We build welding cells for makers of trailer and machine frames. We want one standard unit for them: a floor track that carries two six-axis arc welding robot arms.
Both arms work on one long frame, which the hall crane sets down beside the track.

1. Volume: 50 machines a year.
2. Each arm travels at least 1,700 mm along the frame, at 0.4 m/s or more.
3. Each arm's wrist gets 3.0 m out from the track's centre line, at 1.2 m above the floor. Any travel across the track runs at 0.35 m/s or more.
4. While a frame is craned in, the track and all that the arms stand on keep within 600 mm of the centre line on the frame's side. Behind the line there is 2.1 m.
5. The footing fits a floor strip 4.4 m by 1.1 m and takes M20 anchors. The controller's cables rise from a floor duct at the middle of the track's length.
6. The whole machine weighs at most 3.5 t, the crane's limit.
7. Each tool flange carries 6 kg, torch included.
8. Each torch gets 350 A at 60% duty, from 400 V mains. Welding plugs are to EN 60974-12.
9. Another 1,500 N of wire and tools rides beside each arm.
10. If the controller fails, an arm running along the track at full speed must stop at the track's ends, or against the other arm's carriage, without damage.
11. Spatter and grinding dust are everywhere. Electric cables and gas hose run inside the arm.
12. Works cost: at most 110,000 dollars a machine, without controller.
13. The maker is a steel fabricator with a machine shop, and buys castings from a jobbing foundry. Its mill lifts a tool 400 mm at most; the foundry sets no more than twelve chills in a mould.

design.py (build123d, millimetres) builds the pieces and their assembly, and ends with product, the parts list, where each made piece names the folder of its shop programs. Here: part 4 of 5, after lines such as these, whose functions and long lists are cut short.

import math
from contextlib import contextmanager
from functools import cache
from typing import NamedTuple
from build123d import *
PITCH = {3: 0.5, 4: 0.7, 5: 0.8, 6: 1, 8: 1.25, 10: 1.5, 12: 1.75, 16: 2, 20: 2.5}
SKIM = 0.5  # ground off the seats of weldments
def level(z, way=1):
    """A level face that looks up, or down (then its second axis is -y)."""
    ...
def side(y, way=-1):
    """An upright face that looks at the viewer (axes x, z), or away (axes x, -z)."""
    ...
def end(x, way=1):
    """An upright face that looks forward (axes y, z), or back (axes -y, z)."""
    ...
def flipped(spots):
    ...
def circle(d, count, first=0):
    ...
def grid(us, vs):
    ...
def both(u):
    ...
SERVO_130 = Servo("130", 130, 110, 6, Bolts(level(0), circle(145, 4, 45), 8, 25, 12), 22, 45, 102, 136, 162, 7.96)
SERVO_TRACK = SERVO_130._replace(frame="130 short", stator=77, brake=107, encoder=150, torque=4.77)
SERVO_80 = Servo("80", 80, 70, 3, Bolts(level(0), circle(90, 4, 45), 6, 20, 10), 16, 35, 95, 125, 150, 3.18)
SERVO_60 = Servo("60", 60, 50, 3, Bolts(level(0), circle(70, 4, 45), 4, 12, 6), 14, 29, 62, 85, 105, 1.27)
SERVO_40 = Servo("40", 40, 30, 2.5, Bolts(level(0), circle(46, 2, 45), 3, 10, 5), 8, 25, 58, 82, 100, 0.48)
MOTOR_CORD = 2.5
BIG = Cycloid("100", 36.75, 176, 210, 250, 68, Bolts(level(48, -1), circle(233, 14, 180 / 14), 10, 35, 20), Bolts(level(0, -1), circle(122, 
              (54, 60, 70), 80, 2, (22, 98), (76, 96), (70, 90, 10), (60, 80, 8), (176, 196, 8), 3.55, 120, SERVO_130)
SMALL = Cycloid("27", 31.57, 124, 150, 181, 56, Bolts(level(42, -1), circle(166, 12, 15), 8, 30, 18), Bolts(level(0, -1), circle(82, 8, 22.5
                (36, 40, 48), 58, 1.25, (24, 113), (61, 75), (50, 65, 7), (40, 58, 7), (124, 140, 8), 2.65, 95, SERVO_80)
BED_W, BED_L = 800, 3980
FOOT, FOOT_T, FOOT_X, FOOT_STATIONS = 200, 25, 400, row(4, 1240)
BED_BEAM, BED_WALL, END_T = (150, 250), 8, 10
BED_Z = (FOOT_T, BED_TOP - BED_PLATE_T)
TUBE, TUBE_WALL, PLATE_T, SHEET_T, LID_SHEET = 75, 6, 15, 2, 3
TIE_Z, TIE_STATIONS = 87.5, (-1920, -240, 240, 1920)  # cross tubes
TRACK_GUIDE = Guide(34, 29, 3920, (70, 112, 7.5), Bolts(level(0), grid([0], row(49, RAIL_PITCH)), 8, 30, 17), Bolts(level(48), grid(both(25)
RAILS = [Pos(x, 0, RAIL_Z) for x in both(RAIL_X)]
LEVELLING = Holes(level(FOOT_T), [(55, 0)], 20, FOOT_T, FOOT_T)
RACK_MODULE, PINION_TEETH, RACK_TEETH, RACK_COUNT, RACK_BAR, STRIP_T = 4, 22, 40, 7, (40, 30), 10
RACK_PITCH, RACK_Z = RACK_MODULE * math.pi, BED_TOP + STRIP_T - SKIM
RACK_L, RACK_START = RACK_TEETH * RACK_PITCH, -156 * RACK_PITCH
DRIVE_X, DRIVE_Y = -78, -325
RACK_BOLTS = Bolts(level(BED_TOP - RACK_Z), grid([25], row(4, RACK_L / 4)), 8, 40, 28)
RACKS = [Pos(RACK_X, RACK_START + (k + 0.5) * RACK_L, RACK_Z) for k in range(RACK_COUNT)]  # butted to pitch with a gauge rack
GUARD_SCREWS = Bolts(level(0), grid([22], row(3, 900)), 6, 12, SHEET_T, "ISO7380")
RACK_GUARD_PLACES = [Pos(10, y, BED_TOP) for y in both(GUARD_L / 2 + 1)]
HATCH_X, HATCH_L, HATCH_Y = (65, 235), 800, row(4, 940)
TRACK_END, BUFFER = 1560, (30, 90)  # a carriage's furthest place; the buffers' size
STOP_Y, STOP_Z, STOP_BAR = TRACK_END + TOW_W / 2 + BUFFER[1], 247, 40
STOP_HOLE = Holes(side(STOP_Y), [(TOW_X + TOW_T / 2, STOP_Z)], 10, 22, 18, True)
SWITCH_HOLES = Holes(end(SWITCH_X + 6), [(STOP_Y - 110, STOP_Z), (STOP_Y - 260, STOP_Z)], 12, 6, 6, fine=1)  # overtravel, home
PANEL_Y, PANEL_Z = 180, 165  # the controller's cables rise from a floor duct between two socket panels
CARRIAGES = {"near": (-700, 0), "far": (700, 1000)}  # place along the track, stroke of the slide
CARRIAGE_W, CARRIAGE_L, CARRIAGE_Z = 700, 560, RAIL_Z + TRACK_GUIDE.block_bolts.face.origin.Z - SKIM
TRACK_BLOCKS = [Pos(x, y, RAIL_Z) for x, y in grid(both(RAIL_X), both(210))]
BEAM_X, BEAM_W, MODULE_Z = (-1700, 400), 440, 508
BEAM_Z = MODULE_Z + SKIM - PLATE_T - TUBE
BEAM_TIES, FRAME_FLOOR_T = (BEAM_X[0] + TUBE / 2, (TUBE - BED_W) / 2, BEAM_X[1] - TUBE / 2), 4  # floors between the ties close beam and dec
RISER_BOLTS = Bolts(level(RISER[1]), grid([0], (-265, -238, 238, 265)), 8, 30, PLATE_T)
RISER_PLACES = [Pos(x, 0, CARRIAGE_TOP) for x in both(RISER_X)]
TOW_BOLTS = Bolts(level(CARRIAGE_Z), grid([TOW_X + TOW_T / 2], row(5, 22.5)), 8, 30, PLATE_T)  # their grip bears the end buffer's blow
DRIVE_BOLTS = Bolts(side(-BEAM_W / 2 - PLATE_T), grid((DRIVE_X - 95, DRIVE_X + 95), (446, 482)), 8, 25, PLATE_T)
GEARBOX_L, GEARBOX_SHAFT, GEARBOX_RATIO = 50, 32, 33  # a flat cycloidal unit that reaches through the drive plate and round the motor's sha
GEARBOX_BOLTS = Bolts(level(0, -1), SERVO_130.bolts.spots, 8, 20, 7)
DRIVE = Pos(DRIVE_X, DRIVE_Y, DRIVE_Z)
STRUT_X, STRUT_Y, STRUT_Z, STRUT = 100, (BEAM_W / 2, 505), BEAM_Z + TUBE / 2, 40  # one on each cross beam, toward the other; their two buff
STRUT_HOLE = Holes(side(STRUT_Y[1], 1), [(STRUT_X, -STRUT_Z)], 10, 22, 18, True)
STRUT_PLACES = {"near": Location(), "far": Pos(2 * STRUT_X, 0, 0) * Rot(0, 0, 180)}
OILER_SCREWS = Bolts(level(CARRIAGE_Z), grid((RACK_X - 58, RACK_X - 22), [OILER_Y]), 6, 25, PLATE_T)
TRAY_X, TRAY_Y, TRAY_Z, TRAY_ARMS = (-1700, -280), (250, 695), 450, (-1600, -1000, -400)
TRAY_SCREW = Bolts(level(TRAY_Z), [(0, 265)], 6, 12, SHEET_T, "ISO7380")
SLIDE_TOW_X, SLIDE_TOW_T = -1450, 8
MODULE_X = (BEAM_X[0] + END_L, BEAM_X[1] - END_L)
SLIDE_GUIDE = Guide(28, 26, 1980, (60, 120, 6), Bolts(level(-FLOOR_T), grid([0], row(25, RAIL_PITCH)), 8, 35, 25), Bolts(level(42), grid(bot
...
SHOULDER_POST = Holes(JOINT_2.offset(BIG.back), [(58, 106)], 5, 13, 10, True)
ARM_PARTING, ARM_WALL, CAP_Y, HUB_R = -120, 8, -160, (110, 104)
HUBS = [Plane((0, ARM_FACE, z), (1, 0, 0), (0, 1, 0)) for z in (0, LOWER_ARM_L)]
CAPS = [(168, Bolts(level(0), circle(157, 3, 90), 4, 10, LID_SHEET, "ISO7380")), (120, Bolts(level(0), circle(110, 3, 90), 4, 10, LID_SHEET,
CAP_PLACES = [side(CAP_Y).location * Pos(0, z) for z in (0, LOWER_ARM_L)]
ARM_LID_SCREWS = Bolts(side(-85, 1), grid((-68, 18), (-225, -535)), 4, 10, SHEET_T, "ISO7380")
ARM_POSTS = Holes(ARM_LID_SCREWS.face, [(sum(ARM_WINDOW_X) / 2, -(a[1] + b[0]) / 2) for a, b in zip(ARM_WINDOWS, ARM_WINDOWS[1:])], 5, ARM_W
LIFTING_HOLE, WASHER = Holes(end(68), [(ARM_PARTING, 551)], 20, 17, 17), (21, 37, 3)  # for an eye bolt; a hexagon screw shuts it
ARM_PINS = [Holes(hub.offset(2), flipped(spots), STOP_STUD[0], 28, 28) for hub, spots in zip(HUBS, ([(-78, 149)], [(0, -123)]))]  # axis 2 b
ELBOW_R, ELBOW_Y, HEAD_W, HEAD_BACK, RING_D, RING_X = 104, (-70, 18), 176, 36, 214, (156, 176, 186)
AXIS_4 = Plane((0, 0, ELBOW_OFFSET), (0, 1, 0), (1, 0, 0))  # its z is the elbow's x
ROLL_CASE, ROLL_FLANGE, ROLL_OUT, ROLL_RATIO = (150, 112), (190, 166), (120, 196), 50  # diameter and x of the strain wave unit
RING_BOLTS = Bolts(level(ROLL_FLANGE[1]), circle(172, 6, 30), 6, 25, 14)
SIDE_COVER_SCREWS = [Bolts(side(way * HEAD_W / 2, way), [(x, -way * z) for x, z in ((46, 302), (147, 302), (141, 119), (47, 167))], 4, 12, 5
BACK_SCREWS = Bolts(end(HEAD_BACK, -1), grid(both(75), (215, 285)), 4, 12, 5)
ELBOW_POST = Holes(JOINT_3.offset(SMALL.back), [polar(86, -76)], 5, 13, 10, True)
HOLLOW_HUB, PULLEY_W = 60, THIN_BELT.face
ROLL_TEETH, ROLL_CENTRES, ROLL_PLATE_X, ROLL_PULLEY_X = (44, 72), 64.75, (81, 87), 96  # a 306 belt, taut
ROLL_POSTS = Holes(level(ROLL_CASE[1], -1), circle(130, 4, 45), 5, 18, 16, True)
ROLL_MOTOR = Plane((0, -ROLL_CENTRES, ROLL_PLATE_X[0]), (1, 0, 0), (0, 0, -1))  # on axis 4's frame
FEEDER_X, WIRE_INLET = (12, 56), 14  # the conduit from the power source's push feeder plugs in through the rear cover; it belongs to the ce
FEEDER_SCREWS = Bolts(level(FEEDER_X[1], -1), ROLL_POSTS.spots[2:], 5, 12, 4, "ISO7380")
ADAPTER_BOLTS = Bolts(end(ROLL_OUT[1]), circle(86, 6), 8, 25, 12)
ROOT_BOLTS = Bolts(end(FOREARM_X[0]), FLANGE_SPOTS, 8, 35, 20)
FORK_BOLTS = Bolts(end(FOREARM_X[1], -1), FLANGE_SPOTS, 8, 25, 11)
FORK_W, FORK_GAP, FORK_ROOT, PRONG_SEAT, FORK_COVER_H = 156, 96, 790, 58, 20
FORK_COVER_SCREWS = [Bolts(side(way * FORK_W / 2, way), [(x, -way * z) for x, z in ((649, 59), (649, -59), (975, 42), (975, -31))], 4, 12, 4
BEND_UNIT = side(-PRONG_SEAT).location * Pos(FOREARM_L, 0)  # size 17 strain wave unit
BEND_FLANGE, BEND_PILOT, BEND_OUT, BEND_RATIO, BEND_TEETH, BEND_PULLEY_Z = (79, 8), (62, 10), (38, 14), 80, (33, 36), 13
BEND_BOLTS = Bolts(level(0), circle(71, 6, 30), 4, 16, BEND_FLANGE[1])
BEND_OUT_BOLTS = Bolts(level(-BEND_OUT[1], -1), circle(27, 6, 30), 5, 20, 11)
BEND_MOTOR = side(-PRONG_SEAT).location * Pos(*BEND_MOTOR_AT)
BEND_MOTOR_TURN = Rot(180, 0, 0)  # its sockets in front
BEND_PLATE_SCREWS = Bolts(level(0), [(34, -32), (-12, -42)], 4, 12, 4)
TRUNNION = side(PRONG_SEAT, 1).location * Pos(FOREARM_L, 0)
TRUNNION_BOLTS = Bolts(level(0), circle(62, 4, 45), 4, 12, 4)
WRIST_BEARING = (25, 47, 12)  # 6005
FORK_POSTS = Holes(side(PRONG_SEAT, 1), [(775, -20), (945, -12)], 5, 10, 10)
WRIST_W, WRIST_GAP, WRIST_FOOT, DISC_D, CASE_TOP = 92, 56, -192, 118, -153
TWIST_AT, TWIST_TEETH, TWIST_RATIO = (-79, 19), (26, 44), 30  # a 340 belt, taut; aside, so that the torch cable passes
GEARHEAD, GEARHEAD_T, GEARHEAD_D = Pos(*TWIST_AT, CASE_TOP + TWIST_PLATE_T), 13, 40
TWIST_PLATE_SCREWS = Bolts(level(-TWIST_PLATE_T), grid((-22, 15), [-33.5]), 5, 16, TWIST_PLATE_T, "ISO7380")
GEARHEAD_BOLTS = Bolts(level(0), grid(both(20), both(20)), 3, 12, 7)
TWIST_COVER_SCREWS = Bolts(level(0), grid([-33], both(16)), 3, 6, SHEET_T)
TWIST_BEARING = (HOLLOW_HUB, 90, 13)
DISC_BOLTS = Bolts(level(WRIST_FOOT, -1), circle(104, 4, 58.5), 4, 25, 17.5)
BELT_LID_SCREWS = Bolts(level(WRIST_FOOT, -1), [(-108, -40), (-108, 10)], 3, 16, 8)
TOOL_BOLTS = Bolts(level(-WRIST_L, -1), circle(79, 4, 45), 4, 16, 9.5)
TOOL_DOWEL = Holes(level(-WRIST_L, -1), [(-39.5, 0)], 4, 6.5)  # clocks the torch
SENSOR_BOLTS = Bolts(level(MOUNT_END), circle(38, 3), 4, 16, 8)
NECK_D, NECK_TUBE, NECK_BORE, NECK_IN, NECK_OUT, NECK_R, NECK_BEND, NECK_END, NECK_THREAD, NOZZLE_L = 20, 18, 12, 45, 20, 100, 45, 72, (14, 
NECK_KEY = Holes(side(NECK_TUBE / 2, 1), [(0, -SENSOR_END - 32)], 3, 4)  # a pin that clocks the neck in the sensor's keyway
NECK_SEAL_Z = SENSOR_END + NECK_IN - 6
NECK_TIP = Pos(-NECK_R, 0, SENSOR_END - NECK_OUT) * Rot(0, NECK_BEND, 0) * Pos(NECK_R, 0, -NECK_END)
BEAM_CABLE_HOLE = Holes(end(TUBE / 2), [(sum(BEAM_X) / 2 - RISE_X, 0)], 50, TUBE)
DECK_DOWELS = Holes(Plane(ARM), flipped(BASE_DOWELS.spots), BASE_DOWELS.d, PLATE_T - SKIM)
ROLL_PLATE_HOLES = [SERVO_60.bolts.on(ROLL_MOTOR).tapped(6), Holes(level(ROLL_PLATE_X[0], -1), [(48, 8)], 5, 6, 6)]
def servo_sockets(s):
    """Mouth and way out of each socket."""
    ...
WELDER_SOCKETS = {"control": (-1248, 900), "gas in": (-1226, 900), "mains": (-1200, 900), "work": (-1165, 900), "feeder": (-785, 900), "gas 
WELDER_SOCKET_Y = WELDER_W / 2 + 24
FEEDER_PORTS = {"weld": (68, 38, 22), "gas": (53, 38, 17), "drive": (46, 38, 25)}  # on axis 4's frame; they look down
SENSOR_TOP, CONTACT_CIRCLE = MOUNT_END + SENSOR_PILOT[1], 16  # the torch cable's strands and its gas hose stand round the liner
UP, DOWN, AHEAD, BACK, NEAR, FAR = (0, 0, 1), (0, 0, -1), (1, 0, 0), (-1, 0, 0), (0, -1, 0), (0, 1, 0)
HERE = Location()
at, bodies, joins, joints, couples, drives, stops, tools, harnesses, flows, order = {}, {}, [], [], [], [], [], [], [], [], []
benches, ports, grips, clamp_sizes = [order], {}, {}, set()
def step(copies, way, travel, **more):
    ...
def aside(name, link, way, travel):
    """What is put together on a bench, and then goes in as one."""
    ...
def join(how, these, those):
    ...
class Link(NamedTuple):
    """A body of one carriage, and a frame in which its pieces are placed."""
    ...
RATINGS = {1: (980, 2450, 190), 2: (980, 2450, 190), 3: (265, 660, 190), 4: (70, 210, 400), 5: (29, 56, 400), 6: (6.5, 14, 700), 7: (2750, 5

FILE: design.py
def fit_motor(seat, s, axis, turned=0):
    """Puts a servo on its seat; gives its rotor's body and copy."""
    spin = seat.spindle(f"rotor {axis}") * Rot(0, 0, turned)
    stator, rotor = seat.copies(f"Motor {s.frame} stator"), spin.copies(f"Motor {s.frame} rotor")
    brake, encoder = seat.copies(f"Motor {s.frame} brake"), seat.copies(f"Motor {s.frame} encoder")
    step(stator + rotor + brake + encoder, seat.way(*UP), s.shaft_l + 5)
    drives.append({"joint": f"{seat.unit} axis {axis}", "by": stator + rotor, **dict(zip(("rated", "peak", "speed"), RATINGS[axis])), "brake": True})
    for name, (mouth, out) in servo_sockets(s).items():
        carrier = encoder if name == "signal" and s is not SERVO_40 else brake if s in (SERVO_130, SERVO_80) else stator
        ports[seat.unit, f"{name} {axis}"] = {"on": carrier[0], "at": seat.point(*mouth), "out": seat.way(*out), "row": seat.way(*(FAR if s is SERVO_40 else UP))}
    return spin, rotor


def fit_bearing(name, inner, outer, way, shaft, housing):
    a, b = inner.copies(f"{name} inner ring"), outer.copies(f"{name} outer ring")
    step(a + b, inner.way(*way), 40)
    join("press", a, shaft)
    join("press", b, housing)
    return a

def fit_cycloid(case, output, housing, c, axis, motor_turn=0):
    """Seal, bearing, gears, reducer and motor go into the housing; case stands in the joint's frame."""
    shaft, sun = output, case.spindle(f"sun {axis}")
    join("press", case.put(f"Tube seal {c.size}", DOWN, c.back, Pos(0, 0, c.roof + c.bearing[2] + c.tube_seal[2] + 1) * Rot(180, 0, 0)), housing)
    with aside(f"reducer {axis}", case, DOWN, c.back):
        ring, carrier, centre = case.copies(f"Reducer {c.size} case"), shaft.copies(f"Reducer {c.size} output"), sun.copies(f"Reducer {c.size} sun")
        step(ring + carrier, None, 0)
        join("press", case.put(f"Output seal {c.size}", DOWN, 20, Pos(0, 0, 8)), ring)
        join("press", shaft.put(f"Cable tube {c.size}", DOWN, c.back + 10), carrier)  # a ring anvil bears on the output's bare back
        with aside(f"centre gear {axis}", case, UP, c.back):  # the sun comes loose with its reducer, and stands on the anvil for both its fits
            step(centre, None, 0)
            wheel = sun.put(f"Centre gear {c.size}", UP, 40)
            join("press", wheel, centre)
            fit_bearing(f"Gear bearing {c.size}", sun * Pos(0, 0, c.roof), case * Pos(0, 0, c.roof), UP, centre, [])
        case.put(f"O-ring {c.size}", UP, 60, Pos(0, 0, c.groove))
    case.screw(c.case_bolts)
    if axis == 2:
        join("press", case.put("Shoulder ring", DOWN, 20), ring)
    case.into("Grease plug", GREASE_HOLES[axis]._replace(face=level(c.back)))
    case.put(f"Motor O-ring {c.size}", UP, 20, Pos(c.offset, 0, c.motor_floor + 0.4 * MOTOR_CORD))
    seat = case * c.motor * Rot(0, 0, motor_turn)
    with aside(f"motor {axis}", seat, UP, 60):
        spin, rotor = fit_motor(seat, c.servo, axis, 180 / c.teeth[0] - motor_turn)
        pinion = spin.put(f"Pinion {c.size}", DOWN, 25, Pos(0, 0, -c.back))
        join("press", pinion, rotor)
    seat.screw(c.servo.bolts, travel=c.servo.encoder + 60)
    sun.follows(f"axis {axis}", centre, carrier, ratio=c.ratio if axis == 2 else -c.ratio, unit=True)
    spin.follows(sun.name, pinion, wheel, ratio=-c.teeth[1] / c.teeth[0])


def fit_weld_plug(mouth, unit, name):
    """The port moves to where the leads leave the plug's boot. Half a turn locks the plug; its cam isn't drawn"""
    plug = mouth.put("Weld plug", UP, WELD_PIN[1] + 2)
    ports[unit, name].update(drawn=plug[0], at=mouth.point(0, 0, WELD_PLUG[1]), row=mouth.way(*AHEAD))


def fit_sockets(link, face, sockets, unit, prefix):
    for name, (kind, spot) in sockets.items():
        seat = link * face * Pos(*spot)
        socket = seat.put(f"{kind} socket", UP, 50, then=[(sum(HATCH_X) / 2 - spot[0], 0, 0)] * (prefix == "bed"))
        seat.put(f"{kind} socket nut", DOWN, SOCKET_IN)
        ports[unit, f"{prefix} {name}"] = {"on": socket[0], "at": seat.point(0, 0, SOCKET_OUT), "out": seat.way(*UP)}
        ports[unit, f"{prefix} {name} back"] = {"on": socket[0], "at": seat.point(0, 0, -SOCKET_IN), "out": seat.way(*DOWN)}
        if kind == "Weld":
            fit_weld_plug(seat * level(SOCKET_OUT), unit, f"{prefix} {name}")
            if prefix == "arm":
                fit_weld_plug(seat * level(-SOCKET_IN, -1), unit, f"{prefix} {name} back")


def fit_earth(link, unit, name, stud, out):
    """A screw of its own draws an earth lead's ring onto bare steel."""
    screw = link.screw(stud)
    ports[unit, f"{name} earth"] = {"on": screw[0], "at": (link * stud.face).point(*stud.spots[0], 0), "out": list(out), "row": link.way(*stud.face.z_dir)}


def fit_chain(link, unit, name, piece, mirror=False):
    """The fixed end, and the chain that starts from it."""
    bracket = link.put("Chain fixed end", UP, 30)
    link.screw(FIXED_SCREWS)
    link.put("Nut M6", DOWN, 8, *[Pos(*spot, -SHEET_T - 5.2) for spot in FIXED_SCREWS.spots])
    link.put(piece, None, 0, Pos(0, 0, CHAIN_H / 2) * Rot(0, 180 * mirror, 0), in_place="threaded")  # fed in link by link
    grips[unit, name] = {"by": bracket[0], "at": link.point(0, 0, CHAIN_H / 2), "along": link.way(*FAR)}


def fit_tow(link, name, arm, bore, mirror=False):
    """A foot on the tow arm carries the chain's moving end, and a clamp that takes the cables aside."""
    foot, drop = link * Pos(0, 0, TOW_FOOT_Z), TOW_FOOT_Z - CHAIN_H // 2
    join("weld", foot.put("Tow foot", DOWN, 30, Rot(180 * mirror, 0, 0)), arm)
    grips[link.unit, name] = {"by": foot.put("Chain moving end", DOWN, 20)[0], "at": foot.point(0, 0, -drop), "along": foot.way(*(NEAR if mirror else FAR))}
    foot.screw(MOVING_SCREWS)
    grips[link.unit, f"{name} post"] = foot.clamps(bore, drop - TOW_FOOT_T // 2, TOW_POST._replace(spots=flipped(TOW_POST.spots)) if mirror else TOW_POST, FAR)[0]


def fit_track():
    bed = Link("", "bed", HERE)
    feet = bed.put("Foot", UP, 0, *[Pos(x, y, 0) * Rot(0, 0, 180 * (x < 0)) for x, y in grid(both(FOOT_X), FOOT_STATIONS)])
    beams = bed.put("Bed beam", UP, 50, *[Pos(x, 0, sum(BED_Z) / 2) * Rot(0, 0, 180 * (x < 0)) for x in both((BED_W - BED_BEAM[0]) / 2)])
    join("weld", feet[: len(FOOT_STATIONS)], beams[:1])  # all welds: MAG fillets
    join("weld", feet[len(FOOT_STATIONS) :], beams[1:])
    ties = bed.put("Bed tie", UP, 240, *[Pos(0, y, TIE_Z) * ALONG_X for y in TIE_STATIONS])
    join("weld", ties, beams)
    for place, under in ((Pos(0, TROUGH_SHIFT, 0), ties[:2]), (HERE, ties[2:])):  # they are blasted and painted with the finished bed
        join("weld", bed.put("Trough", UP, 160, place), under)
    join("weld", bed.put("Socket panel", UP, 170, Pos(0, LID_SHEET - 2 * PANEL_Y, 0), HERE), beams)
    ends = [Pos(0, 0, 2 * STOP_Z) * Rot(180, 0, 0), HERE]
    stop_bars = bed.put("Stop bar", UP, 80, *ends)
    join("weld", stop_bars, beams)
    joins.extend([a, b, "weld"] for a, b in zip(bed.put("Switch bar", UP, 70, *ends), stop_bars))
    join("weld", bed.put("Bed end", UP, 260, Pos(0, END_T - BED_L / 2, 0), Pos(0, BED_L / 2, 0)), beams)
    top = bed.put("Bed plate", UP, 50)
    join("weld", top, beams + bed.put("Rack strip", UP, 50))
    bed.put("Levelling screw", UP, 30, *[place * Pos(*LEVELLING.spots[0], FOOT_T) for place in at["Foot"]])
    grips["bed posts"] = (bed * at["Bed beam"][1]).clamps(9, 15, BED_POSTS, FAR, 60, [(0, 0, 120)])
    for unit, way, place, holder in zip(CARRIAGES, both(1), ends, TROUGH_ENDS):
        grips[unit, "end buffer"] = (bed * place).into("Buffer", STOP_HOLE, then=[(-60, 0, 0), (0, 0, way * 120)])
        for name, switch, spot in zip(("overtravel", "home"), (bed * place).into("Proximity switch", SWITCH_HOLES, 170, [(0, 0, way * 120)]), SWITCH_HOLES.spots):
            ports[unit, name] = {"on": switch, "at": (bed * place * SWITCH_HOLES.face).point(*spot, 30), "out": list(AHEAD)}
        (bed * place).into("Switch nut", SWITCH_HOLES, 170, [(0, 0, way * 120)])
        fit_sockets(bed, side(way * PANEL_Y, way), {name: (kind, (u, way * v)) for name, (kind, (u, v)) in BED_SOCKETS.items()}, unit, "bed")
        stud = BED_EARTH._replace(face=side(way * PANEL_Y, way), spots=[(u, way * v) for u, v in BED_EARTH.spots])
        fit_earth(bed, unit, "bed", stud, AHEAD)
        (bed * stud.face).put("Nut M6", DOWN, 8, Pos(*stud.spots[0], -LID_SHEET - 5.2))
        fit_chain(bed * holder, unit, "bed", "Track chain", way < 0)
    bed.put("Track rail", UP, 50, *RAILS)
    bed.screw(*[TRACK_GUIDE.rail_bolts.on(place) for place in RAILS])
    for place in RACKS:
        bed.put("Rack", UP, 50, place)
        bed.screw(RACK_BOLTS.on(place))
    bed.put("Rack guard", UP, 60, *RACK_GUARD_PLACES)
    bed.screw(*[GUARD_SCREWS.on(place) for place in RACK_GUARD_PLACES])
    return bed, feet


NEAREST = 2 * (STRUT_Y[1] + BUFFER[1])  # from carriage to carriage
TRACK_RANGES = {"near": (-TRACK_END, TRACK_END - NEAREST), "far": (NEAREST - TRACK_END, TRACK_END)}


def fit_carriage(unit, y):
    other, way = ("far", 1) if unit == "near" else ("near", -1)
    span = [v - y for v in TRACK_RANGES[unit]]
    car = Link(unit, "", HERE).joint("axis 7", "carriage", Pos(0, y, 0), FAR, span, "slide", on="bed", at=[0, y, CARRIAGE_Z], after={f"{other} axis 7": way * TRACK_END - CARRIAGES[other][0]})
    for pair in (TRACK_BLOCKS[1::2], TRACK_BLOCKS[::2])[::way]:
        car.put("Track block", (0, -way, 0), BED_L / 2 + way * y + 280, *pair)
    with aside("carriage", car, UP, 220):
        base = car.put("Carriage plate", UP, 0)
        join("weld", car.put("Riser", UP, 30, *RISER_PLACES), base)
        tow = car.put("Tow arm", DOWN, 30)
        car.screw(TOW_BOLTS)
        fit_tow(car * Pos(LOOP_X, -way * TOW_END_Y, LOOP_Z), "tow", tow, CHAIN_BORE, way > 0)
        car.put("Rack oiler", DOWN, 20)
        car.screw(OILER_SCREWS)
    car.screw(*[TRACK_GUIDE.block_bolts.on(place) for place in TRACK_BLOCKS])
    stops.append({"joint": f"{unit} axis 7", "at": span[way < 0], "between": tow + grips[unit, "end buffer"]})

    with aside("cross beam", car, UP, 60):
        saddle = car.put("Saddle", UP, 0)
        near, far, posts = fit_frame(car, "beam", BEAM_X, BEAM_W, BEAM_Z, BEAM_TIES, BEAM_TIES[:2], saddle)
        join("weld", car.put("Drive pad", NEAR, 30), near)
        join("weld", car.put("Tray arm", FAR, 30, *[Pos(x, 0, 0) for x in TRAY_ARMS]), far)
        strut = car * STRUT_PLACES[unit]
        join("weld", strut.put("Buffer strut", FAR, 30), far if unit == "near" else near)
    car.screw(*[RISER_BOLTS.on(place) for place in RISER_PLACES])
    grips[unit, "buffer"] = strut.into("Buffer", STRUT_HOLE)
    fit_plugs(car, BEAM_X, BEAM_W, BEAM_Z, near + far)
    join("snap", posts.into("Cable bush", BEAM_CABLE_HOLE, 85), far)
    grips[unit, "beam posts"] = posts.clamps(15, 15, BEAM_POSTS, FAR)
    fit_earth(posts, unit, "beam", BEAM_EARTH, AHEAD)
    car.put("Cable tray", FAR, 40)
    car.screw(*[TRAY_SCREW.on(Pos(x, 0, 0)) for x in TRAY_ARMS])
    fit_chain(car * TRAY_END, unit, "tray", f"{unit.title()} slide chain")

    with aside("track drive", car, UP, 220):
        shelf = car.put("Drive plate", UP, 0)
        back = car.put("Drive back", UP, 30)
        join("weld", back, shelf)
        join("weld", car.put("Drive cheek", UP, 150, *[Pos(DRIVE_X + x, 0, 0) for x in both(73)]), back + shelf)
        case = car * DRIVE
        pitch_r = RACK_MODULE * PINION_TEETH / 2
        out = case.spindle("pinion 7") * Rot(0, 0, -math.degrees((y + DRIVE_Y) % RACK_PITCH / pitch_r))
        seat = case * Pos(0, 0, GEARBOX_L) * Rot(0, 0, -90)
        shaft, eccentric = out.copies("Track reducer output"), seat._replace(name="rotor 7").copies("Track reducer eccentric", Pos(0, 0, -GEARBOX_L))
        step(case.copies("Track reducer case") + shaft + eccentric, list(UP), 150)
        case.screw(GEARBOX_BOLTS)
        pinion = out.put("Track pinion", DOWN, 35)
        join("press", pinion, shaft)
        spin, rotor = fit_motor(seat, SERVO_TRACK, 7)
        seat.screw(SERVO_TRACK.bolts)
        grips[unit, "drive post"] = car.clamps(15, 15, DRIVE_POST, NEAR)
    car.screw(DRIVE_BOLTS)
    out.follows("axis 7", pinion, [f"Rack-{math.ceil((y + DRIVE_Y - RACK_START) / RACK_L)}"], ratio=-math.degrees(1 / pitch_r))
    spin.follows(out.name, eccentric, shaft, ratio=-GEARBOX_RATIO, unit=True)
    return car


def fit_frame(link, name, x, width, z, ties, closed, under):
    """Two long tubes, their ties, floors between the closed ones, and a top plate, welded on what lies under them."""
    near, far = (Pos(sum(x) / 2, y, z + TUBE / 2) * ALONG_X for y in both((width - TUBE) / 2))
    tubes = link.put(f"Near {name} tube", UP, 30, near) + link.put(f"Far {name} tube", UP, 30, far)
    cross = link.put(f"{name.title()} tie", UP, 90, *[Pos(u, 0, z + TUBE / 2) for u in ties])
    for a, b in zip(closed, closed[1:]):
        join("weld", link.put(f"{name.title()} floor", UP, 90, Pos((a + b) / 2, 0, z + 2 * TUBE_WALL)), tubes + cross[ties.index(a) : ties.index(b) + 1])
    if name == "deck":
        with aside("deck plate", link, UP, 30):
            top = link.put("Deck plate", UP, 0)
            join("weld", (link * ARM).put("Weld nut", DOWN, 20, *[Pos(*spot, SKIM - PLATE_T - WELD_NUT[2]) * Rot(0, 0, 30) for spot in BASE_BOLTS.spots]), top)
    else:
        top = link.put("Beam plate", UP, 30)
    join("weld", under + cross + top, tubes)
    return tubes[:1], tubes[1:], link * far


def fit_plugs(link, xs, width, z, tubes):
    for x, way in zip(xs, both(1)):
        plugs = link.put("Tube plug", (way, 0, 0), 20, *[Pos(x, y, z + TUBE / 2) * end(0, way).location for y in both((width - TUBE) / 2)])
        joins.extend([a, b, "press"] for a, b in zip(plugs, tubes))


def fit_slide(car, stroke):
    unit, span = car.unit, [v - stroke for v in STROKE]
    deck = car.joint("axis 8", "deck", Pos(stroke, 0, 0), AHEAD, span, "slide", at=car.point(NUT_FACE + stroke, 0, SCREW_Z))
    turning = (car * SCREW).spindle("rotor 8")
    joints.pop()  # the screw turns with its motor's rotor
    car.put("Module body", UP, 60, Pos(0, 0, MODULE_Z))
    car.put("Slide rail", UP, 60, *SLIDE_RAILS)
    car.screw(*[SLIDE_GUIDE.rail_bolts.on(place) for place in SLIDE_RAILS])
    for pair in (SLIDE_BLOCKS[1::2], SLIDE_BLOCKS[::2]):
        deck.put("Slide block", BACK, 720 + stroke, *pair)
    with aside("ball screw", car, UP, 90):
        screw, nut = turning.copies("Ball screw"), deck.copies("Ball nut", SCREW)
        step(screw + nut, None, 0)
        deck.put("Nut bracket", BACK, 760 + stroke)
        deck.screw(NUT_BOLTS)
        step(car.copies("Screw support") + turning.copies("Screw support rings"), list(BACK), 85)
        turning.put("Lock nut", DOWN, 45, Pos(0, 0, SUPPORT_X[0] - 12))
        coupling = turning.put("Coupling", DOWN, 30)
    car.screw(SUPPORT_BOLTS)
    slider = deck.put("Slider", UP, 80)
    deck.screw(*[SLIDE_GUIDE.block_bolts.on(place) for place in SLIDE_BLOCKS])
    deck.screw(BRACKET_BOLTS)
    end_blocks = []
    for piece, place, limit in zip(("Motor end block", "Far end block"), END_PLACES, span):
        with aside(piece.lower(), car * place, BACK, 110):
            end_blocks += (car * place).put(piece, UP, 0)
            stops.append({"joint": f"{unit} axis 8", "at": limit, "between": slider + (car * place).into("Buffer", END_BUFFER)})
            if limit > 0:
                seat = SCREW.offset(MODULE_X[1])
                fit_bearing("Screw bearing", (car * seat).on(turning), car * seat, DOWN, screw, [])
        (car * place).screw(END_BOLTS)
        for holes in (BLOCK_PORTS, NUT_PORT)[: 1 + (limit > 0)]:
            join("press", (car * place).into("Port plug", holes), end_blocks[-1:])
    spin, rotor = fit_motor(car * SLIDE_MOTOR, SERVO_80, 8)
    (car * SLIDE_MOTOR).screw(SERVO_80.bolts)
    join("clamp", coupling, screw + rotor)
    spin.follows("axis 8", screw, nut, ratio=360 / SCREW_LEAD, unit=True)
    cover = car.put("Module cover", UP, 70)
    car.screw(*[COVER_SCREWS.on(place) for place in END_PLACES])
    join("press", (car * END_PLACES[0]).into("Port plug", KEY_PORT), cover + end_blocks[:1])
    deck.put("Slider lid", UP, 30)
    with aside("deck", deck, UP, 220):
        near, far, posts = fit_frame(deck, "deck", DECK_X, DECK_W, DECK_Z, DECK_TIES, DECK_TIES[1:], deck.put("Adapter plate", UP, 0))
        tow = deck.put("Slide tow arm", FAR, 30)
        join("weld", tow, far)
        fit_tow(deck * Pos(SLIDE_TOW_X, LOOP_Y, SLIDE_LOOP_Z) * Rot(0, 0, 90), "deck", tow, 37)
    deck.screw(SLIDER_BOLTS)
    fit_plugs(deck, DECK_X, DECK_W, DECK_Z, near + far)
    grips[unit, "deck posts"] = [hold for bore, spots in ((26, DECK_POSTS.spots[:2]), (33, DECK_POSTS.spots[2:])) for hold in posts.clamps(bore, 40, DECK_POSTS._replace(spots=spots), NEAR)]
    fit_earth(posts, unit, "deck", DECK_EARTH, DOWN)
    source = deck.copies("Power source")
    step(source + deck.copies("Power source wheel", *[Pos(x, y, DECK_TOP + WHEEL_D / 2) * Rot(90, 0, 0) for x, y in WHEELS]), list(UP), 60)
    deck.put("Wheel clamp", AHEAD, 45, *CLAMP_PLACES)
    deck.screw(*[CLAMP_FOOT.on(place) for place in CLAMP_PLACES])
    for pair in (CLAMP_PLACES[::2], CLAMP_PLACES[1::2]):
        deck.screw(*[CLAMP_AXLE.on(place) for place in pair])
    for name, (x, z) in WELDER_SOCKETS.items():
        ports[unit, f"source {name}"] = {"on": source[0], "at": deck.point(x, WELDER_SOCKET_Y, z), "out": list(DOWN)}
        if name in ("weld", "work"):
            fit_weld_plug(deck * Pos(x, WELDER_SOCKET_Y, 0) * level(z, -1), unit, f"source {name}")
    return deck


def fit_pulley(link, teeth, bore, way):
    pulley = link.put(f"Pulley {teeth}", way, 20)
    link.put("Set screw M4x8", NEAR, 16, side(-bore / 2 - 8).location * Pos(0, PULLEY_W / 2))
    return pulley


def fit_belt(carrier, piece, spin, driven, small, large):
    spin.follows(driven.name, small, large, belt=carrier.put(piece, None, 0, in_place="wound")[0])


def fit_elbow(elbow, lower, fore):
    housing = elbow.put("Elbow", UP, 0)
    fit_cycloid(elbow * JOINT_3, lower * HUBS[1], housing, SMALL, 3)
    case = elbow * AXIS_4
    wave, out = case.spindle("wave 4"), case.on(fore)
    with aside("reducer 4", case, UP, 100):
        ring, output, generator = case.copies("Roll reducer case"), out.copies("Roll reducer output"), wave.copies("Roll wave generator")
        step(ring + output + generator, None, 0)
        large = wave.put("Pulley 72", DOWN, 20, Pos(0, 0, ROLL_PULLEY_X))
        join("glue", large, generator)  # retaining compound
        join("press", out.put("Guard tube", DOWN, 115), output)  # through the wave generator, down to the anvil on which the output stands
        case.into("Spacer M5x25", ROLL_POSTS)
    wave.follows("axis 4", generator, output, ratio=-ROLL_RATIO, unit=True)
    with aside("seal ring", case, UP, 30):
        join("press", case.put("Seal ring", UP, 0), case.put("Roll seal", DOWN, 15, Pos(0, 0, RING_X[1] + 8) * Rot(180, 0, 0)))
    case.screw(RING_BOLTS)
    with aside("motor 4", case, DOWN, 200):
        case.put("Roll motor plate", UP, 0)
        grips[elbow.unit, "roll post"] = case.clamps(9, 16, ROLL_PLATE_HOLES[1], (-1, 0.5, 0))
        spin, rotor = fit_motor(case * ROLL_MOTOR, SERVO_60, 4)
        (case * ROLL_MOTOR).screw(SERVO_60.bolts)
        small = fit_pulley(case.on(spin) * Pos(0, -ROLL_CENTRES, ROLL_PULLEY_X), ROLL_TEETH[0], SERVO_60.shaft, UP)
    fit_belt(case * Pos(0, 0, ROLL_PULLEY_X), "Roll belt", spin, wave, small, large)
    case.into("Spacer M5x25", ROLL_POSTS._replace(face=level(ROLL_PLATE_X[0], -1)), 120)
    feeder = case.put("Wire feeder", DOWN, 60)
    case.screw(FEEDER_SCREWS, travel=70, singly=True)
    for name, spot in FEEDER_PORTS.items():
        ports[elbow.unit, f"feeder {name}"] = {"on": feeder[0], "at": case.point(*spot), "out": case.way(*NEAR), "row": case.way(*AHEAD)}
    plug = case.put("Torch plug", UP, 200, Pos(0, 0, FEEDER_X[1]))
    ports[elbow.unit, "feeder torch"] = {"on": feeder[0], "drawn": plug[0], "at": case.point(0, 0, FEEDER_X[1] + TORCH_PLUG[1]), "out": case.way(*UP), "row": case.way(*FAR)}
    grips[elbow.unit, "elbow post"] = elbow.clamps(24, 62, ELBOW_POST, (0.3, 0, 1))
    return housing


def fit_wrist(fore, wrist, flange):
    unit = fore.unit
    fore.put("Fork", UP, 0)
    with aside("wrist", fore, AHEAD, 200):
        body = wrist.put("Wrist body", UP, 0)
        head = wrist * GEARHEAD
        out = head.spindle("gearhead 6")
        output, generator = out.copies("Gearhead output"), head._replace(name="rotor 6").copies("Gearhead wave generator")
        head.put("Twist motor plate", UP, 20)
        head.screw(TWIST_PLATE_SCREWS)  # drawn tight last, with the belt taut
        step(head.copies("Gearhead case") + output + generator, head.way(*UP), 50)
        head.screw(GEARHEAD_BOLTS)
        spin, rotor = fit_motor(head * Pos(0, 0, GEARHEAD_T), SERVO_40, 6)
        (head * Pos(0, 0, GEARHEAD_T)).screw(SERVO_40.bolts)
        join("clamp", generator, rotor)
        spin.follows(out.name, generator, output, ratio=-TWIST_RATIO, unit=True)
        small = out.put("Wide pulley 26", DOWN, 25, Pos(0, 0, WRIST_FOOT + 1 - GEARHEAD.position.Z))
        join("glue", small, output)  # keyed; no driver reaches a set screw in the belt case, so retaining compound keeps it on
        belt = wrist.put("Twist belt", None, 0, Pos(0, 0, WRIST_FOOT + 1), in_place="threaded")  # laid slack into the open case; the large pulley has no flanges, and slides into it
        with aside("flange", wrist, DOWN, 30):
            disc, race = wrist.put("Wrist disc", UP, 0), Pos(0, 0, WRIST_FOOT - TWIST_BEARING[2])
            inner = fit_bearing("Flange bearing", flange * race, wrist * race, UP, [], disc)
            hub = flange.put("Tool flange", DOWN, 45)
            join("press", inner + flange.put("Dowel 4x12", DOWN, 15, Pos(*TOOL_DOWEL.spots[0], -WRIST_L - 6)), hub)
            large = flange.put("Wide pulley 44", UP, 25, Pos(0, 0, WRIST_FOOT + 1))
            join("glue", large, hub)
        out.follows("axis 6", small, large, belt=belt[0])
        wrist.screw(DISC_BOLTS)
        wrist.put("Belt lid", DOWN, 30)
        wrist.screw(BELT_LID_SCREWS)
    tools.append({"on": hub[0], "at": flange.point(0, 0, -WRIST_L), "payload_kg": 6})
    case = fore * BEND_UNIT
    wave, out = case.spindle("wave 5"), wrist * side(-PRONG_SEAT)
    output, generator = out.copies("Bend reducer output"), wave.copies("Bend wave generator")
    with aside("reducer 5", case, UP, 40):
        step(case.copies("Bend reducer case") + output + generator, None, 0)
        large = fit_pulley(wave * Pos(0, 0, BEND_PULLEY_Z), BEND_TEETH[1], SERVO_40.shaft, UP)
    wave.follows("axis 5", generator, output, ratio=BEND_RATIO, unit=True)
    case.screw(BEND_BOLTS)
    out.screw(BEND_OUT_BOLTS)
    seat = side(WRIST_W / 2 - WRIST_BEARING[2], 1)
    inner = fit_bearing("Wrist bearing", (wrist * seat).on(fore), wrist * seat, UP, [], body)
    join("press", inner, (fore * TRUNNION).put("Trunnion", UP, 50))
    (fore * TRUNNION).screw(TRUNNION_BOLTS)
    mount = fore * BEND_MOTOR
    with aside("motor 5", mount, UP, 130):
        mount.put("Bend motor plate", UP, 0)
        spin, rotor = fit_motor(mount * BEND_MOTOR_TURN, SERVO_40, 5)
        (mount * BEND_MOTOR_TURN).screw(SERVO_40.bolts)
        small = fit_pulley(mount.on(spin) * Pos(0, 0, BEND_PULLEY_Z), BEND_TEETH[0], SERVO_40.shaft, UP)
    fit_belt(case * Pos(0, 0, BEND_PULLEY_Z), "Bend belt", spin, wave, small, large)
    mount.screw(BEND_PLATE_SCREWS)
    grips[unit, "fork posts"] = [fore.clamps(bore, 16, FORK_POSTS._replace(spots=[spot]), AHEAD)[0] for bore, spot in zip((9, 7), FORK_POSTS.spots)]

def fit_turret_cover(turret):
    turret.put("Harness bracket", UP, 8, then=[(0, -140, 0)])
    turret.screw(BRACKET_FOOT)
    join("snap", turret.put("Grommet", NEAR, 12, side(BRACKET_Y).location * Pos(*GROMMET_AT)), [f"Harness bracket-{len(at['Harness bracket'])}"])
    grips[turret.unit, "turret post"] = turret.clamps(24, 62, TURRET_POST, UP)
    grips[turret.unit, "shoulder post"] = turret.clamps(24, 62, SHOULDER_POST, (0.5, 0, 1))
    grips[turret.unit, "board post"] = turret.clamps(13, 44, BOARD_POST, BACK)
    turret.into("Spacer M5x60", BRACKET_HOLES[1])
    turret.into("Spacer M5x80", BRACKET_HOLES[0])
    turret.into("Spacer M3x10", BRACKET_HOLES[-1])
    grips[turret.unit, "board"] = (turret * BOARD_PLACE).put("Encoder board", UP, 90)
    (turret * BOARD_PLACE).screw(BOARD_SCREWS)


def fit_covers(base, turret, lower, elbow, fore, wrist):
    for link, piece, way, travel, screws in (
        (base, "Box lid", NEAR, 20, [BOX_SCREWS[0]]), (base, "Battery cover", UP, 45, [BATTERY_SCREWS]), (turret, "Turret cover", NEAR, 100, [SIDE_SCREWS, NOTCH_SCREW]),
        (lower * CAP_PLACES[0], "Shoulder cap", UP, 45, [CAPS[0][1]]), (lower * CAP_PLACES[1], "Elbow cap", UP, 45, [CAPS[1][1]]), (lower, "Arm lid", FAR, 20, [ARM_LID_SCREWS]),
        (elbow, "Near elbow cover", NEAR, 30, [SIDE_COVER_SCREWS[0]]), (elbow, "Far elbow cover", FAR, 30, [SIDE_COVER_SCREWS[1]]), (elbow, "Rear elbow cover", BACK, 70, [BACK_SCREWS]),
        (fore, "Belt cover", NEAR, 30, [FORK_COVER_SCREWS[0]]), (fore, "Cable cover", FAR, 30, [FORK_COVER_SCREWS[1]]), (wrist * GEARHEAD, "Wrist motor cover", BACK, 70, [TWIST_COVER_SCREWS]),
    ):
        cover = link.put(piece, way, travel)
        link.screw(*screws)
        if piece == "Elbow cap":
            join("snap", link.put("Blanking plug", UP, 10), cover)


def fit_torch(flange):
    with aside("torch", flange, DOWN, 20):
        neck = flange.put("Torch neck", UP, 0)
        flange.put("Neck sleeve", None, 0, in_place="threaded")
        flange.put("Neck nut", UP, 50)
        flange.put("Neck collet", UP, 40)  # the nut drives this slit cone home: it grips the neck all round, and passes the current
        join("press", flange.put("Dowel 3x6", FAR, 10, NECK_KEY.face.location * Pos(*NECK_KEY.spots[0], -3)), neck)
        with aside("sensor", flange, UP, 50):
            sensor = flange.put("Shock sensor", UP, 0)
            flange.put("Neck O-ring", DOWN, 45, Pos(0, 0, NECK_SEAL_Z))
        flange.put("Neck liner", None, 0, in_place="threaded")
        flange.put("Torch mount", UP, 20)
        flange.screw(SENSOR_BOLTS)
        tip = flange * NECK_TIP
        tip.put("Gas diffuser", DOWN, 50)
        tip.put("Contact tip", DOWN, 12)
        tip.put("Gas nozzle", DOWN, 70)
    flange.screw(TOOL_BOLTS, travel=120, singly=True)
    flows.append({"of": "shielding gas", "bar": 0.1, "in": flange.point(CONTACT_CIRCLE / 2, 0, SENSOR_TOP - 3), "out": tip.point(0, 6, 3 - NOZZLE_L), "bore": 2})
    ports[flange.unit, "torch"] = {"on": sensor[0], "at": flange.point(0, 0, SENSOR_TOP), "out": flange.way(*UP), "row": flange.way(*AHEAD)}


def fit_arm(deck):
    base, bent = deck * ARM, 90 - DROOP
    spans = {axis: [round(angle - posed, 1) for angle in STOP_ANGLES[axis]] for axis, posed in ((1, 0), (2, -LEAN), (3, LEAN + DROOP))}
    turret = base.joint("axis 1", "turret", HERE, UP, spans[1])
    lower = turret.joint("axis 2", "lower arm", Pos(SHOULDER_X, 0, SHOULDER_Z) * Rot(0, -LEAN, 0), FAR, spans[2])
    elbow = lower.joint("axis 3", "elbow", Pos(0, 0, LOWER_ARM_L) * Rot(0, LEAN + DROOP, 0), FAR, spans[3])
    fore = elbow.joint("axis 4", "forearm", Pos(0, 0, ELBOW_OFFSET), AHEAD, (-155, 155))
    wrist = fore.joint("axis 5", "wrist", Pos(FOREARM_L, 0, 0) * Rot(0, -DROOP, 0), FAR, (-134 - bent, 137 - bent))
    flange = wrist.joint("axis 6", "flange", HERE, UP, (-220, 220))
    join("press", base.put("Dowel 8x24", UP, 20, *[Pos(*spot, -12) for spot in DECK_DOWELS.spots]), [f"Deck plate-{len(at['Deck plate'])}"])
    with aside("arm", base, UP, 40):
        housing = turret.put("Turret", UP, 0)
        fit_cycloid(turret * JOINT_1, base * JOINT_1, housing, BIG, 1)
        with aside("base", base, DOWN, 140):
            base.put("Base", UP, 0)
            pin = base.into("Stop pin", STOP_PIN, 30)
            (x0, y), (x1, _) = flipped(EARTH_BAR_SCREWS.spots)
            ports[deck.unit, "earth bar"] = {"on": base.put("Earth bar", DOWN, 70)[0], "at": base.point((x0 + x1) / 2, y - 4.5, 56), "out": list(NEAR), "row": list(AHEAD)}
            base.screw(EARTH_BAR_SCREWS)
            grips[deck.unit, "base post"] = base.clamps(24, 32, BASE_POST, AHEAD, 70)
            base.put("Zero mark", AHEAD, 20)
            base.screw(MARK_SCREW)
            with aside("socket plate", base, FAR, 30):
                base.put("Socket plate", FAR, 0)
                fit_sockets(base, BOX_SCREWS[1].face.offset(LID_SHEET), ARM_SOCKETS, deck.unit, "arm")
            base.screw(BOX_SCREWS[1])
            grips[deck.unit, "battery"] = base.put("Encoder battery", UP, 30)
            base.screw(PACK_SCREWS)
        (base * JOINT_1).screw(BIG.shaft_bolts)
        fit_cycloid(turret * JOINT_2, lower * HUBS[0], housing, BIG, 2, 90)
        fit_turret_cover(turret)
        with aside("lower arm", lower, NEAR, 40):
            arm = lower.put("Lower arm", NEAR, 0)
            shoulder_pin, elbow_pin = (lower.into("Stop pin", holes, 30) for holes in ARM_PINS)
        inside = ARM_POSTS._replace(face=side(ARM_POSTS.face.origin.Y - ARM_WALL), spots=flipped(ARM_POSTS.spots))
        grips[deck.unit, "arm posts"] = lower.clamps(24, 32, inside, UP, 10, [(0, 0, 45), (0, 120, 0)])
        (lower * HUBS[0]).screw(BIG.shaft_bolts)
        lower.into("Washer M20", LIFTING_HOLE)
        lower.into("Hexagon screw M20x25", LIFTING_HOLE._replace(face=LIFTING_HOLE.face.offset(WASHER[2])), 30)
        with aside("elbow", elbow, FAR, 30):
            head = fit_elbow(elbow, lower, fore)
        for axis, pairs in ((1, [pin + housing] * 2), (2, [shoulder_pin + housing, arm + housing]), (3, [elbow_pin + head] * 2)):
            stops.extend({"joint": f"{deck.unit} axis {axis}", "at": angle, "between": pair} for angle, pair in zip(spans[axis], pairs))
        (lower * HUBS[1]).screw(SMALL.shaft_bolts)
        fore.put("Forearm adapter", AHEAD, 20)
        fore.screw(ADAPTER_BOLTS)
        fore.put("Forearm", AHEAD, 20)
        fore.screw(ROOT_BOLTS, travel=60, singly=True)
        with aside("fork", fore, AHEAD, 20):
            fit_wrist(fore, wrist, flange)
        grips[deck.unit, "last"] = fore.screw(FORK_BOLTS, travel=60, singly=True)
        fit_torch(flange)
        fit_covers(base, turret, lower, elbow, fore, wrist)
    base.screw(BASE_BOLTS, travel=70, singly=True)
    return base, turret, lower, elbow, fore, wrist


# ================================================================ wiring
def numbered(name, holds):
    return {f"{name}{k}": hold for k, hold in enumerate(holds)}


def fork_out(link, spot, along):
    return {"at": link.point(*spot), "along": link.way(*along)}


def chained(start, axis, stop):
    return {"via": [start, CHAIN_LINKS[axis] * CHAIN_PITCH + CHAIN_END_L, stop], "chain": True}


def sleeved(*via):
    return {"via": list(via), "cover": "braid"}


def motor_nets(axis, size=""):
    return [(f"{phase}{axis}", colour + size, AMPS[axis]) for phase, colour in zip("UVW", ("brown", "black", "grey"))]


def cable(kind, d, start, first, stop, nets, onto=1):
    """Its cores take the pins from first on at its start, and from onto on (or those listed) at its stop."""
    pins = range(onto, onto + len(nets)) if isinstance(onto, int) else onto
    return {"kind": kind, "d": d, "from": start, "to": stop, "cores": [[net, str(first + k), str(pins[k]), colour, amps] for k, (net, colour, amps) in enumerate(nets)]}


def hose(start, stop, material="PTFE"):
    return {"kind": f"{material} hose 6x4", "d": 6, "from": start, "to": stop}


def data_nets(line):
    return [(f"A{line}", "white", 0.05), (f"B{line}", "blue", 0.05)]


def brake_nets(line, amps):
    return [(f"BRAKE{line}+", "red", amps), (f"BRAKE{line}-", "blue", amps)]


def earth_net(size=""):
    return [("PE", "green-yellow" + size, 0)]


def encoder_nets(axis):
    return [("+5V", "red", 0.1), ("GND", "black", 0.1), *data_nets(axis), ("VBAT", "orange", 0.01)]


AMPS = {1: 9, 2: 9, 3: 4.5, 4: 2.4, 5: 1.2, 6: 1.2, 7: 4.5, 8: 4.5}  # a phase, over the duty cycle
WELD_AMPS, ARM_STRANDS, TORCH_STRANDS = 272, 10, 8  # 350 A at 60% duty; two leads share it in the chains, and loose strands of 10 mm2 where they twist
TRIPLES = {1: (1.5, 4.5), 2: (1.5, 4.5), 3: (0.75, 3.4), 4: (0.5, 2.9), 5: (0.5, 2.9), 6: (0.5, 2.9)}  # motor leads in the arm: mm2 a core (and of that motor's earth wire), diameter
BOARD_NETS, SHOCK_NETS = [("+24V", "red", 0.15), ("GND", "black", 0.15)], [("SHOCK", "yellow", 0.02), ("COM", "pink", 0.02)]
ARC_NETS = [("CAN_V+", "red", 0.1), ("CAN_GND", "black", 0.1), ("CAN_H", "white", 0.05), ("CAN_L", "blue", 0.05)]  # CiA 303-1: pins 2 to 5 of an M12
FEEDER_NETS = [("FEED+", "brown", 2), ("FEED-", "grey", 2), ("TACHO+", "white", 0.01), ("TACHO-", "blue", 0.01)]


def wire_track(bed, car, deck):
    unit = car.unit
    way = -1 if unit == "near" else 1
    port = lambda name, by, **more: {**ports[unit, name], "by": by, **more}
    twin = lambda name: port(name, "mould", pitch=13.5)
    posts = grips["bed posts"][(way > 0) * len(BED_POST_Y) :]
    switch = lambda name: [("+24V", "brown", 0.02), ("0V", "blue", 0.02), (name.upper(), "black", 0.01)]
    harnesses.append({
        "name": f"{unit} limits",
        "after": "Rail guard-4",
        "ends": {"panel": port("bed limits", "M12 8"), **{name: port(name, "M12 4", keyed="by length") for name in ("overtravel", "home")}},
        "holds": numbered("t", posts[: len(BED_POST_Y)]),
        "runs": [["panel", 335, "t0", 343, "t1", 443, "t2", 350, "home"], ["t2", 495, "overtravel"]],
        "cables": [cable("3x0.25 cable", 4.3, "panel", first, name, switch(name), (1, 3, output)) for name, first, output in (("overtravel", 1, 2), ("home", 4, 4))],  # IEC 60947-5-2: 2 breaks, 4 makes
    })
    hole_z = BEAM_Z + TUBE / 2
    harnesses.append({
        "name": f"{unit} track",
        "after": "Rail guard-4",
        "ends": {
            "power": port("bed power", "M40 34"), "signal": port("bed signal", "M23 17"), "slides": port("bed slides", "M23 12"), "arc": port("bed arc", "M12 5"), "mains": port("bed mains", "M23 6"), "gas": port("bed gas", "fitting"), "work": twin("bed work"),
            **{f"{name}_earth": port(f"{name} earth", "ring M6") for name in ("bed", "beam", "deck")}, "work_in": twin("source work"),
            "m7": port("power 7", "M23 6", exit=list(BACK), fitted_in_place=True), "e7": port("signal 7", "M23 9", exit=list(BACK), fitted_in_place=True),
            "m8": port("power 8", "M17 6", exit=list(FAR)), "e8": port("signal 8", "M12 5", exit=list(FAR)),
            "source": port("source mains", "M23 4"), "gas_in": port("source gas in", "fitting"), "weld_out": twin("source weld"), "gas_out": port("source gas out", "fitting"),
            "control": port("source control", "M12 5"), "feeder": port("source feeder", "M12 4"), "arm_feeder": port("arm feeder", "M12 4"),
            "arm_power": port("arm power", "M40 21", fitted_in_place=True), "arm_signal": port("arm signal", "M23 17"), "arm_weld": twin("arm weld"), "arm_gas": port("arm gas", "fitting"),
        },
        "holds": {
            **{name.replace(" ", "_"): grips[unit, name] for name in ("bed", "tow", "tow post", "tray", "deck", "deck post")},
            "y7": fork_out(car, (RISE_X, -way * 70, 305), UP), "y8": fork_out(car, (RISE_X, 208, hole_z), FAR),
            "t7": grips[unit, "drive post"][0], **numbered("b", grips[unit, "beam posts"]), **numbered("d", grips[unit, "deck posts"]),
        },
        "runs": [
            sleeved("power", 315, "bed"), sleeved("signal", 368, "bed"), sleeved("mains", 378, "bed"), ["gas", 445, "bed"], ["work", 390, "bed"], sleeved("slides", 410, "bed"), ["arc", 410, "bed"],
            ["mains", 330, bed.point(150, way * 325, 225), bed.point(210, way * 240, 215), "bed_earth"],
            chained("bed", "track", "tow"),
            sleeved("tow", 171, "tow_post", 205, "y7", 303 + way * 64, car.point(RISE_X, 140, hole_z), "y8", 995, car.point(-240, 570, SLIDE_LOOP_Z + CHAIN_H / 2), "tray"),
            chained("tray", "slide", "deck"),
            sleeved("deck", 171, "deck_post", 385, "d0", 201, "d1", 242, "d2", 302, "d3"),
            sleeved("y7", 445 - way * 70, car.point(-160, -140, 383), car.point(-173, -245, 381), "t7"), ["t7", 180, car.point(-200, -460, 420), "m7"], ["t7", 275, car.point(-200, -450, 470), "e7"],
            sleeved("y8", 215, car.point(-210, 250, 470), "b0", 617, "b1", 617, "b2"), ["b2", 385, car.point(-1690, 240, 530), car.point(-1790, 200, 555), "m8"], ["b2", 435, car.point(-1690, 240, 530), car.point(-1810, 200, 550), "e8"],
            *[["deck_post", length, deck.point(x, 305, 750), name] for length, x, name in ((480, -1245, "control"), (495, -1220, "gas_in"), (450, -1200, "source"), (495, -1170, "work_in"))],
            *[["d2", length, deck.point(x, 305, 750), name] for length, x, name in ((360, -725, "weld_out"), (395, -755, "gas_out"), (415, -775, "feeder"))],
            ["d3", 340, deck.point(-110, 340, 770), "arm_power"], ["d3", 290, deck.point(-150, 315, 770), "arm_signal"], ["d3", 300, deck.point(-140, 305, 765), "arm_weld"], ["d3", 305, deck.point(-160, 300, 765), "arm_gas"],
            ["d3", 325, deck.point(-145, 310, 775), "arm_feeder"], ["b0", 170, "beam_earth"], ["deck_post", 225, "deck_earth"],
        ],
        "wires": [
            *[[net, f"{start}.{k}", f"{stop}.{k}", "70 mm2 silicone flex black", WELD_AMPS / 2] for net, start, stop in (("WELD", "weld_out", "arm_weld"), ("WORK", "work", "work_in")) for k in (1, 2)],
            *[["PE", pin, f"{name}_earth.1", "4 mm2 flex green-yellow"] for pin, name in (("mains.5", "bed"), ("mains.6", "beam"), ("power.34", "deck"))],
        ],
        "cables": [
            cable("21x0.75 screened chain cable", 15.7, "power", 1, "arm_power", [net for axis in range(1, 7) for net in motor_nets(axis, " 2.5 mm2" * (axis < 3))] + earth_net(" 2.5 mm2") + brake_nets("", 2.9)),
            cable("16x0.25 screened twisted pair chain cable", 8.8, "signal", 1, "arm_signal", BOARD_NETS + [net for axis in range(1, 7) for net in data_nets(axis)] + SHOCK_NETS),
            cable("4x0.25 screened twisted pair chain cable", 5.3, "arc", 2, "control", ARC_NETS, 2),
            cable("4x0.34 screened cable", 5.5, "feeder", 1, "arm_feeder", FEEDER_NETS),
            *[cable("6x0.75 screened chain cable", 8.1, "power", first, f"m{axis}", motor_nets(axis) + earth_net() + brake_nets(axis, 0.8)) for axis, first in ((7, 22), (8, 28))],
            *[cable("5x0.25 screened twisted pair chain cable", 5.8, "slides", first, f"e{axis}", encoder_nets(axis)) for axis, first in ((7, 1), (8, 6))],
            cable("4x4 chain cable", 11.4, "mains", 1, "source", [("L1", "brown", 14), ("L2", "black", 14), ("L3", "grey", 14), ("PE", "green-yellow", 0)]),
            hose("gas", "gas_in", "PU"), hose("gas_out", "arm_gas"),
        ],
    })


def wire_arm(base, turret, lower, elbow, fore, wrist):
    unit = base.unit
    port = lambda name, by, **more: {**ports[unit, name], "by": by, **more}
    held = lambda name: grips[unit, name][0]
    wires = lambda nets, size, start, first, stop, onto: [[net, f"{start}.{first + k}", f"{stop}.{onto + k}", f"{size} PTFE flex {colour}", amps] for k, (net, colour, amps) in enumerate(nets)]
    strands = lambda count, start, stop, first: wires([("WELD", "black", WELD_AMPS / count)] * count, "10 mm2", start, first, stop, first)

    def moulded(name, spots):
        """A moulded plug, and where its leads come out of it. Inside, all welding strands are swaged into one contact."""
        back = Plane(*(Vector(ports[unit, name][word]) for word in ("at", "row", "out")))
        return port(name, "mould", fitted_in_place=True, pins={str(k): [round(c, 2) for c in back.from_local_coords(spot)] for k, spot in enumerate(spots, 1)})

    rope = circle(5, 2) + circle(15, ARM_STRANDS - 2)
    coaxial = [(0, 0), *circle(CONTACT_CIRCLE, 1 + TORCH_STRANDS), *grid(both(12.5), [0])]  # liner, gas, strands, and the shock sensor's two leads
    brakes = [("power", 20), *[(f"m{axis}", 5) for axis in range(1, 7)]]  # looped through: a break anywhere lets brakes fall in
    pack = PACK_SCREWS.spots[0][0] + 15
    harnesses.append({
        "name": f"{unit} arm",
        "after": held("last"),
        "ends": {
            "power": port("arm power back", "M40 21", fitted_in_place=True), "signal": port("arm signal back", "M23 17", fitted_in_place=True), "feed": port("arm feeder back", "M12 4"),
            "weld": moulded("arm weld back", rope), "gas": port("arm gas back", "fitting"), "earth": port("earth bar", "ferrule", pitch=7.5),
            "cell": {"on": held("battery"), "by": "JST PH 2", "at": base.point(pack, 0, BOX_TOP + 14), "out": list(AHEAD), "row": list(FAR)},
            **{f"j{k}": {"board": held("board"), "ref": f"J{k}", "keyed": "by length"} for k in range(1, 9)},
            **{f"m{axis}": port(f"power {axis}", plug, keyed="by length", fitted_in_place=axis == 6) for axis, plug in ((1, "M23 6"), (2, "M23 6"), (3, "M17 6"), (5, "M12 power 6"), (6, "M12 power 6"))},
            **{f"e{axis}": port(f"signal {axis}", "M12 5" if axis < 4 else "M8 5", keyed="by length") for axis in (1, 2, 3, 5, 6)},
            "m4": port("both 4", "Micro-Fit 2x6"),
            "feeder": port("feeder drive", "Micro-Fit 2x3"), "feeder_weld": moulded("feeder weld", rope), "feeder_gas": port("feeder gas", "fitting"),
        },
        "holds": {
            **{name: held(f"{name} post") for name in ("base", "turret", "board", "shoulder", "elbow", "roll")},
            **numbered("bar", grips[unit, "arm posts"]), **numbered("fork", grips[unit, "fork posts"]),
        },
        "runs": [  # across the joints the leads lie loose and greased, with no braid, so that each twists on its own
            *[sleeved(name, length, base.point(-190, 0, 42), "base") for name, length in (("power", 185), ("signal", 235), ("feed", 225), ("weld", 215), ("gas", 265))],
            sleeved("cell", 250, base.point(-255, 0, BOX_TOP - 5), base.point(-190, 0, 42), "base"), ["earth", 130, base.point(-135, 25, 42), "base"],
            ["base", 470, base.point(-30, -42, 28), base.point(22, -30, 30), base.point(8, 2, 65), base.point(0, 0, 110), base.point(4, 0, 190), "turret"],
            sleeved("turret", 305, "m1"), sleeved("turret", 280, "e1"),
            sleeved("turret", 185, turret.point(GROMMET_AT[0], BRACKET_Y, GROMMET_AT[1]), "board"),
            *[["board", length, f"j{k}"] for k, length in enumerate((140, 125, 118, 106, 96, 75, 110, 75), 1)],
            sleeved("turret", 240, turret.point(55, 55, 392), "shoulder"), sleeved("shoulder", 275, "m2"), sleeved("shoulder", 275, "e2"),
            ["shoulder", 625, lower.point(0, 50, 0), lower.point(0, -80, 0), lower.point(-10, -125, 90), "bar0"],
            sleeved("bar0", 166, "bar1"),
            ["bar1", 565, lower.point(-5, -130, 690), elbow.point(0, -75, 0), elbow.point(0, 20, 0), "elbow"],
            sleeved("elbow", 170, "m3"), sleeved("elbow", 145, "e3"),
            *[["elbow", length, elbow.point(x, y, 155), name] for name, length, x, y in (("feeder", 190, 27, 62), ("feeder_weld", 184, 19, 75), ("feeder_gas", 198, 14, 58), ("m4", 165, 27, 55), ("roll", 210, 20, 58))],
            ["roll", 780, fore.point(85, 12, 15), fore.point(130, 0, 19), fore.point(210, 0, 19), fore.point(630, 22, -10), fore.point(715, 53, 0), "fork0"],
            sleeved("fork0", 140, "m5"), ["fork0", 165, "e5"], sleeved("fork0", 173, "fork1"),
            *[["fork1", length, wrist.point(0, 62, 0), wrist.point(0, 32, 0), wrist.point(-35, 16, -20), name] for name, length in (("m6", 230), ("e6", 245))],
        ],
        "wires": [
            *wires([("CELL", "red", 0.01), ("GND", "black", 0.01)], "AWG26", "cell", 1, "j8", 1),
            *wires(BOARD_NETS, "AWG24", "signal", 1, "j7", 1),
            *wires(earth_net(), "2.5 mm2", "power", 19, "earth", 7),
            *[wire for axis, (size, _) in TRIPLES.items() for wire in wires(earth_net(), f"{size} mm2", "earth", axis, f"m{axis}", 4)],
            *strands(ARM_STRANDS, "weld", "feeder_weld", 1),
        ],
        "cables": [
            *[cable(f"3x{size} twisted PTFE robot cable", d, "power", 3 * axis - 2, f"m{axis}", motor_nets(axis)) for axis, (size, d) in TRIPLES.items()],
            *[cable("2x0.5 twisted PTFE robot cable", 2.7, *brakes[axis - 1], f"m{axis}", brake_nets("", amps), 5) for axis, amps in enumerate((2.9, 2.1, 1.3, 0.8, 0.5, 0.25), 1)],
            *[cable("4x0.14 screened twisted pair PTFE robot cable", 3.2, "signal", 2 * axis + 1, "j7", data_nets(axis) + data_nets(axis + 1), 2 * axis + 1) for axis in (1, 3, 5)],
            *[cable("5x0.14 screened twisted pair PTFE robot cable", 3.4, f"j{axis}", 1, "m4" if axis == 4 else f"e{axis}", encoder_nets(axis), 7 if axis == 4 else 1) for axis in range(1, 7)],
            cable("4x0.34 twisted pair PTFE robot cable", 3.1, "feed", 1, "feeder", FEEDER_NETS),
            cable("2x0.25 twisted pair PTFE robot cable", 2.2, "signal", 15, "feeder", SHOCK_NETS, 5),
            hose("gas", "feeder_gas"),
        ],
    })
    harnesses.append({
        "name": f"{unit} torch",
        "after": f"@{unit} torch",
        "ends": {"feeder": moulded("feeder torch", coaxial), "torch": moulded("torch", coaxial)},
        "runs": [{"via": ["feeder", 1250, fore.point(FORK_ROOT, -5, 0), wrist.point(-70, -10, 22), wrist.point(0, -10, 0), wrist.point(20, -5, -60), wrist.point(0, 0, -170), "torch"], "cover": "sleeve"}],
        "wires": [*strands(TORCH_STRANDS, "feeder", "torch", 3), *wires(SHOCK_NETS, "AWG24", "feeder", 3 + TORCH_STRANDS, "torch", 3 + TORCH_STRANDS)],
        "cables": [{"kind": "steel-lined PTFE hose 4x2", "d": 4, "from": "feeder", "to": "torch"}, hose("feeder", "torch")],  # the wire's liner, from the feeder's rolls to the neck liner's funnel; the gas hose
    })


BED_GREY, MACHINED, BLUE, ARM_GREY, DARK = "#707e81 paint", "#889991 paint", "#0032be paint", "#a4a295 paint", "#4c4c4c paint"
COVER_GREY = "#a4a295 plastic"
STEEL, SHEET, C45, CASE_STEEL, IRON = "mild steel S235", "steel DC01", "steel C45", "case-hardening steel 16MnCr5", "ductile iron"
ALU, ALU_SHEET, ALU_PROFILE, ALU_CAST = "aluminium 6061-T6", "aluminium 5052-H32", "aluminium 6063-T6", "aluminium A356"


def made(material, finish, *names, **more):
    return {name: {"folder": name.lower().replace(" ", "_"), "material": material, "finish": finish, **more} for name in names}


def bought(what, finish, grams, *threads, material="steel"):
    listed = [t for item in threads for t in ([item] if isinstance(item, dict) else tapped(item))]
    return {"bought": what, "finish": finish, "material": material, "grams": grams, **({"threads": listed} if listed else {})}


def tapped(holes):
    ends = lambda spot, z: [round(c, 3) for c in holes.face.from_local_coords((*spot, z))]
    return [{"male": False, "d": holes.d, "pitch": holes.fine or PITCH[holes.d], "from": ends(spot, 0), "to": ends(spot, -holes.thread)} for spot in holes.spots]


def thread(male, d, z0, z1, pitch=0):
    return {"male": male, "d": d, "pitch": pitch or PITCH[d], "from": [0, 0, z0], "to": [0, 0, z1]}


def servo(s, rating, *grams):
    what = f"AC servo motor {s.square} mm frame, 200 V {rating}, {s.torque} N m, with 24 V spring brake and multi-turn absolute encoder" + ", IP67" * (s is SERVO_40)
    return {f"Motor {s.frame} {part}": bought(what, "steel" if part == "rotor" else ARM_GREY if s is SERVO_130 else DARK, g) for part, g in zip(("stator", "rotor", "brake", "encoder"), grams)}


def bearing(name, what, grams):
    return {f"{name} inner ring": bought(what, "steel", round(0.4 * grams)), f"{name} outer ring": bought(what, "steel", round(0.6 * grams))}


def lip_seal(size):
    return bought("radial lip seal {}x{}x{} NBR".format(*size), "black rubber", round(0.45 * size[0]), material="rubber NBR")
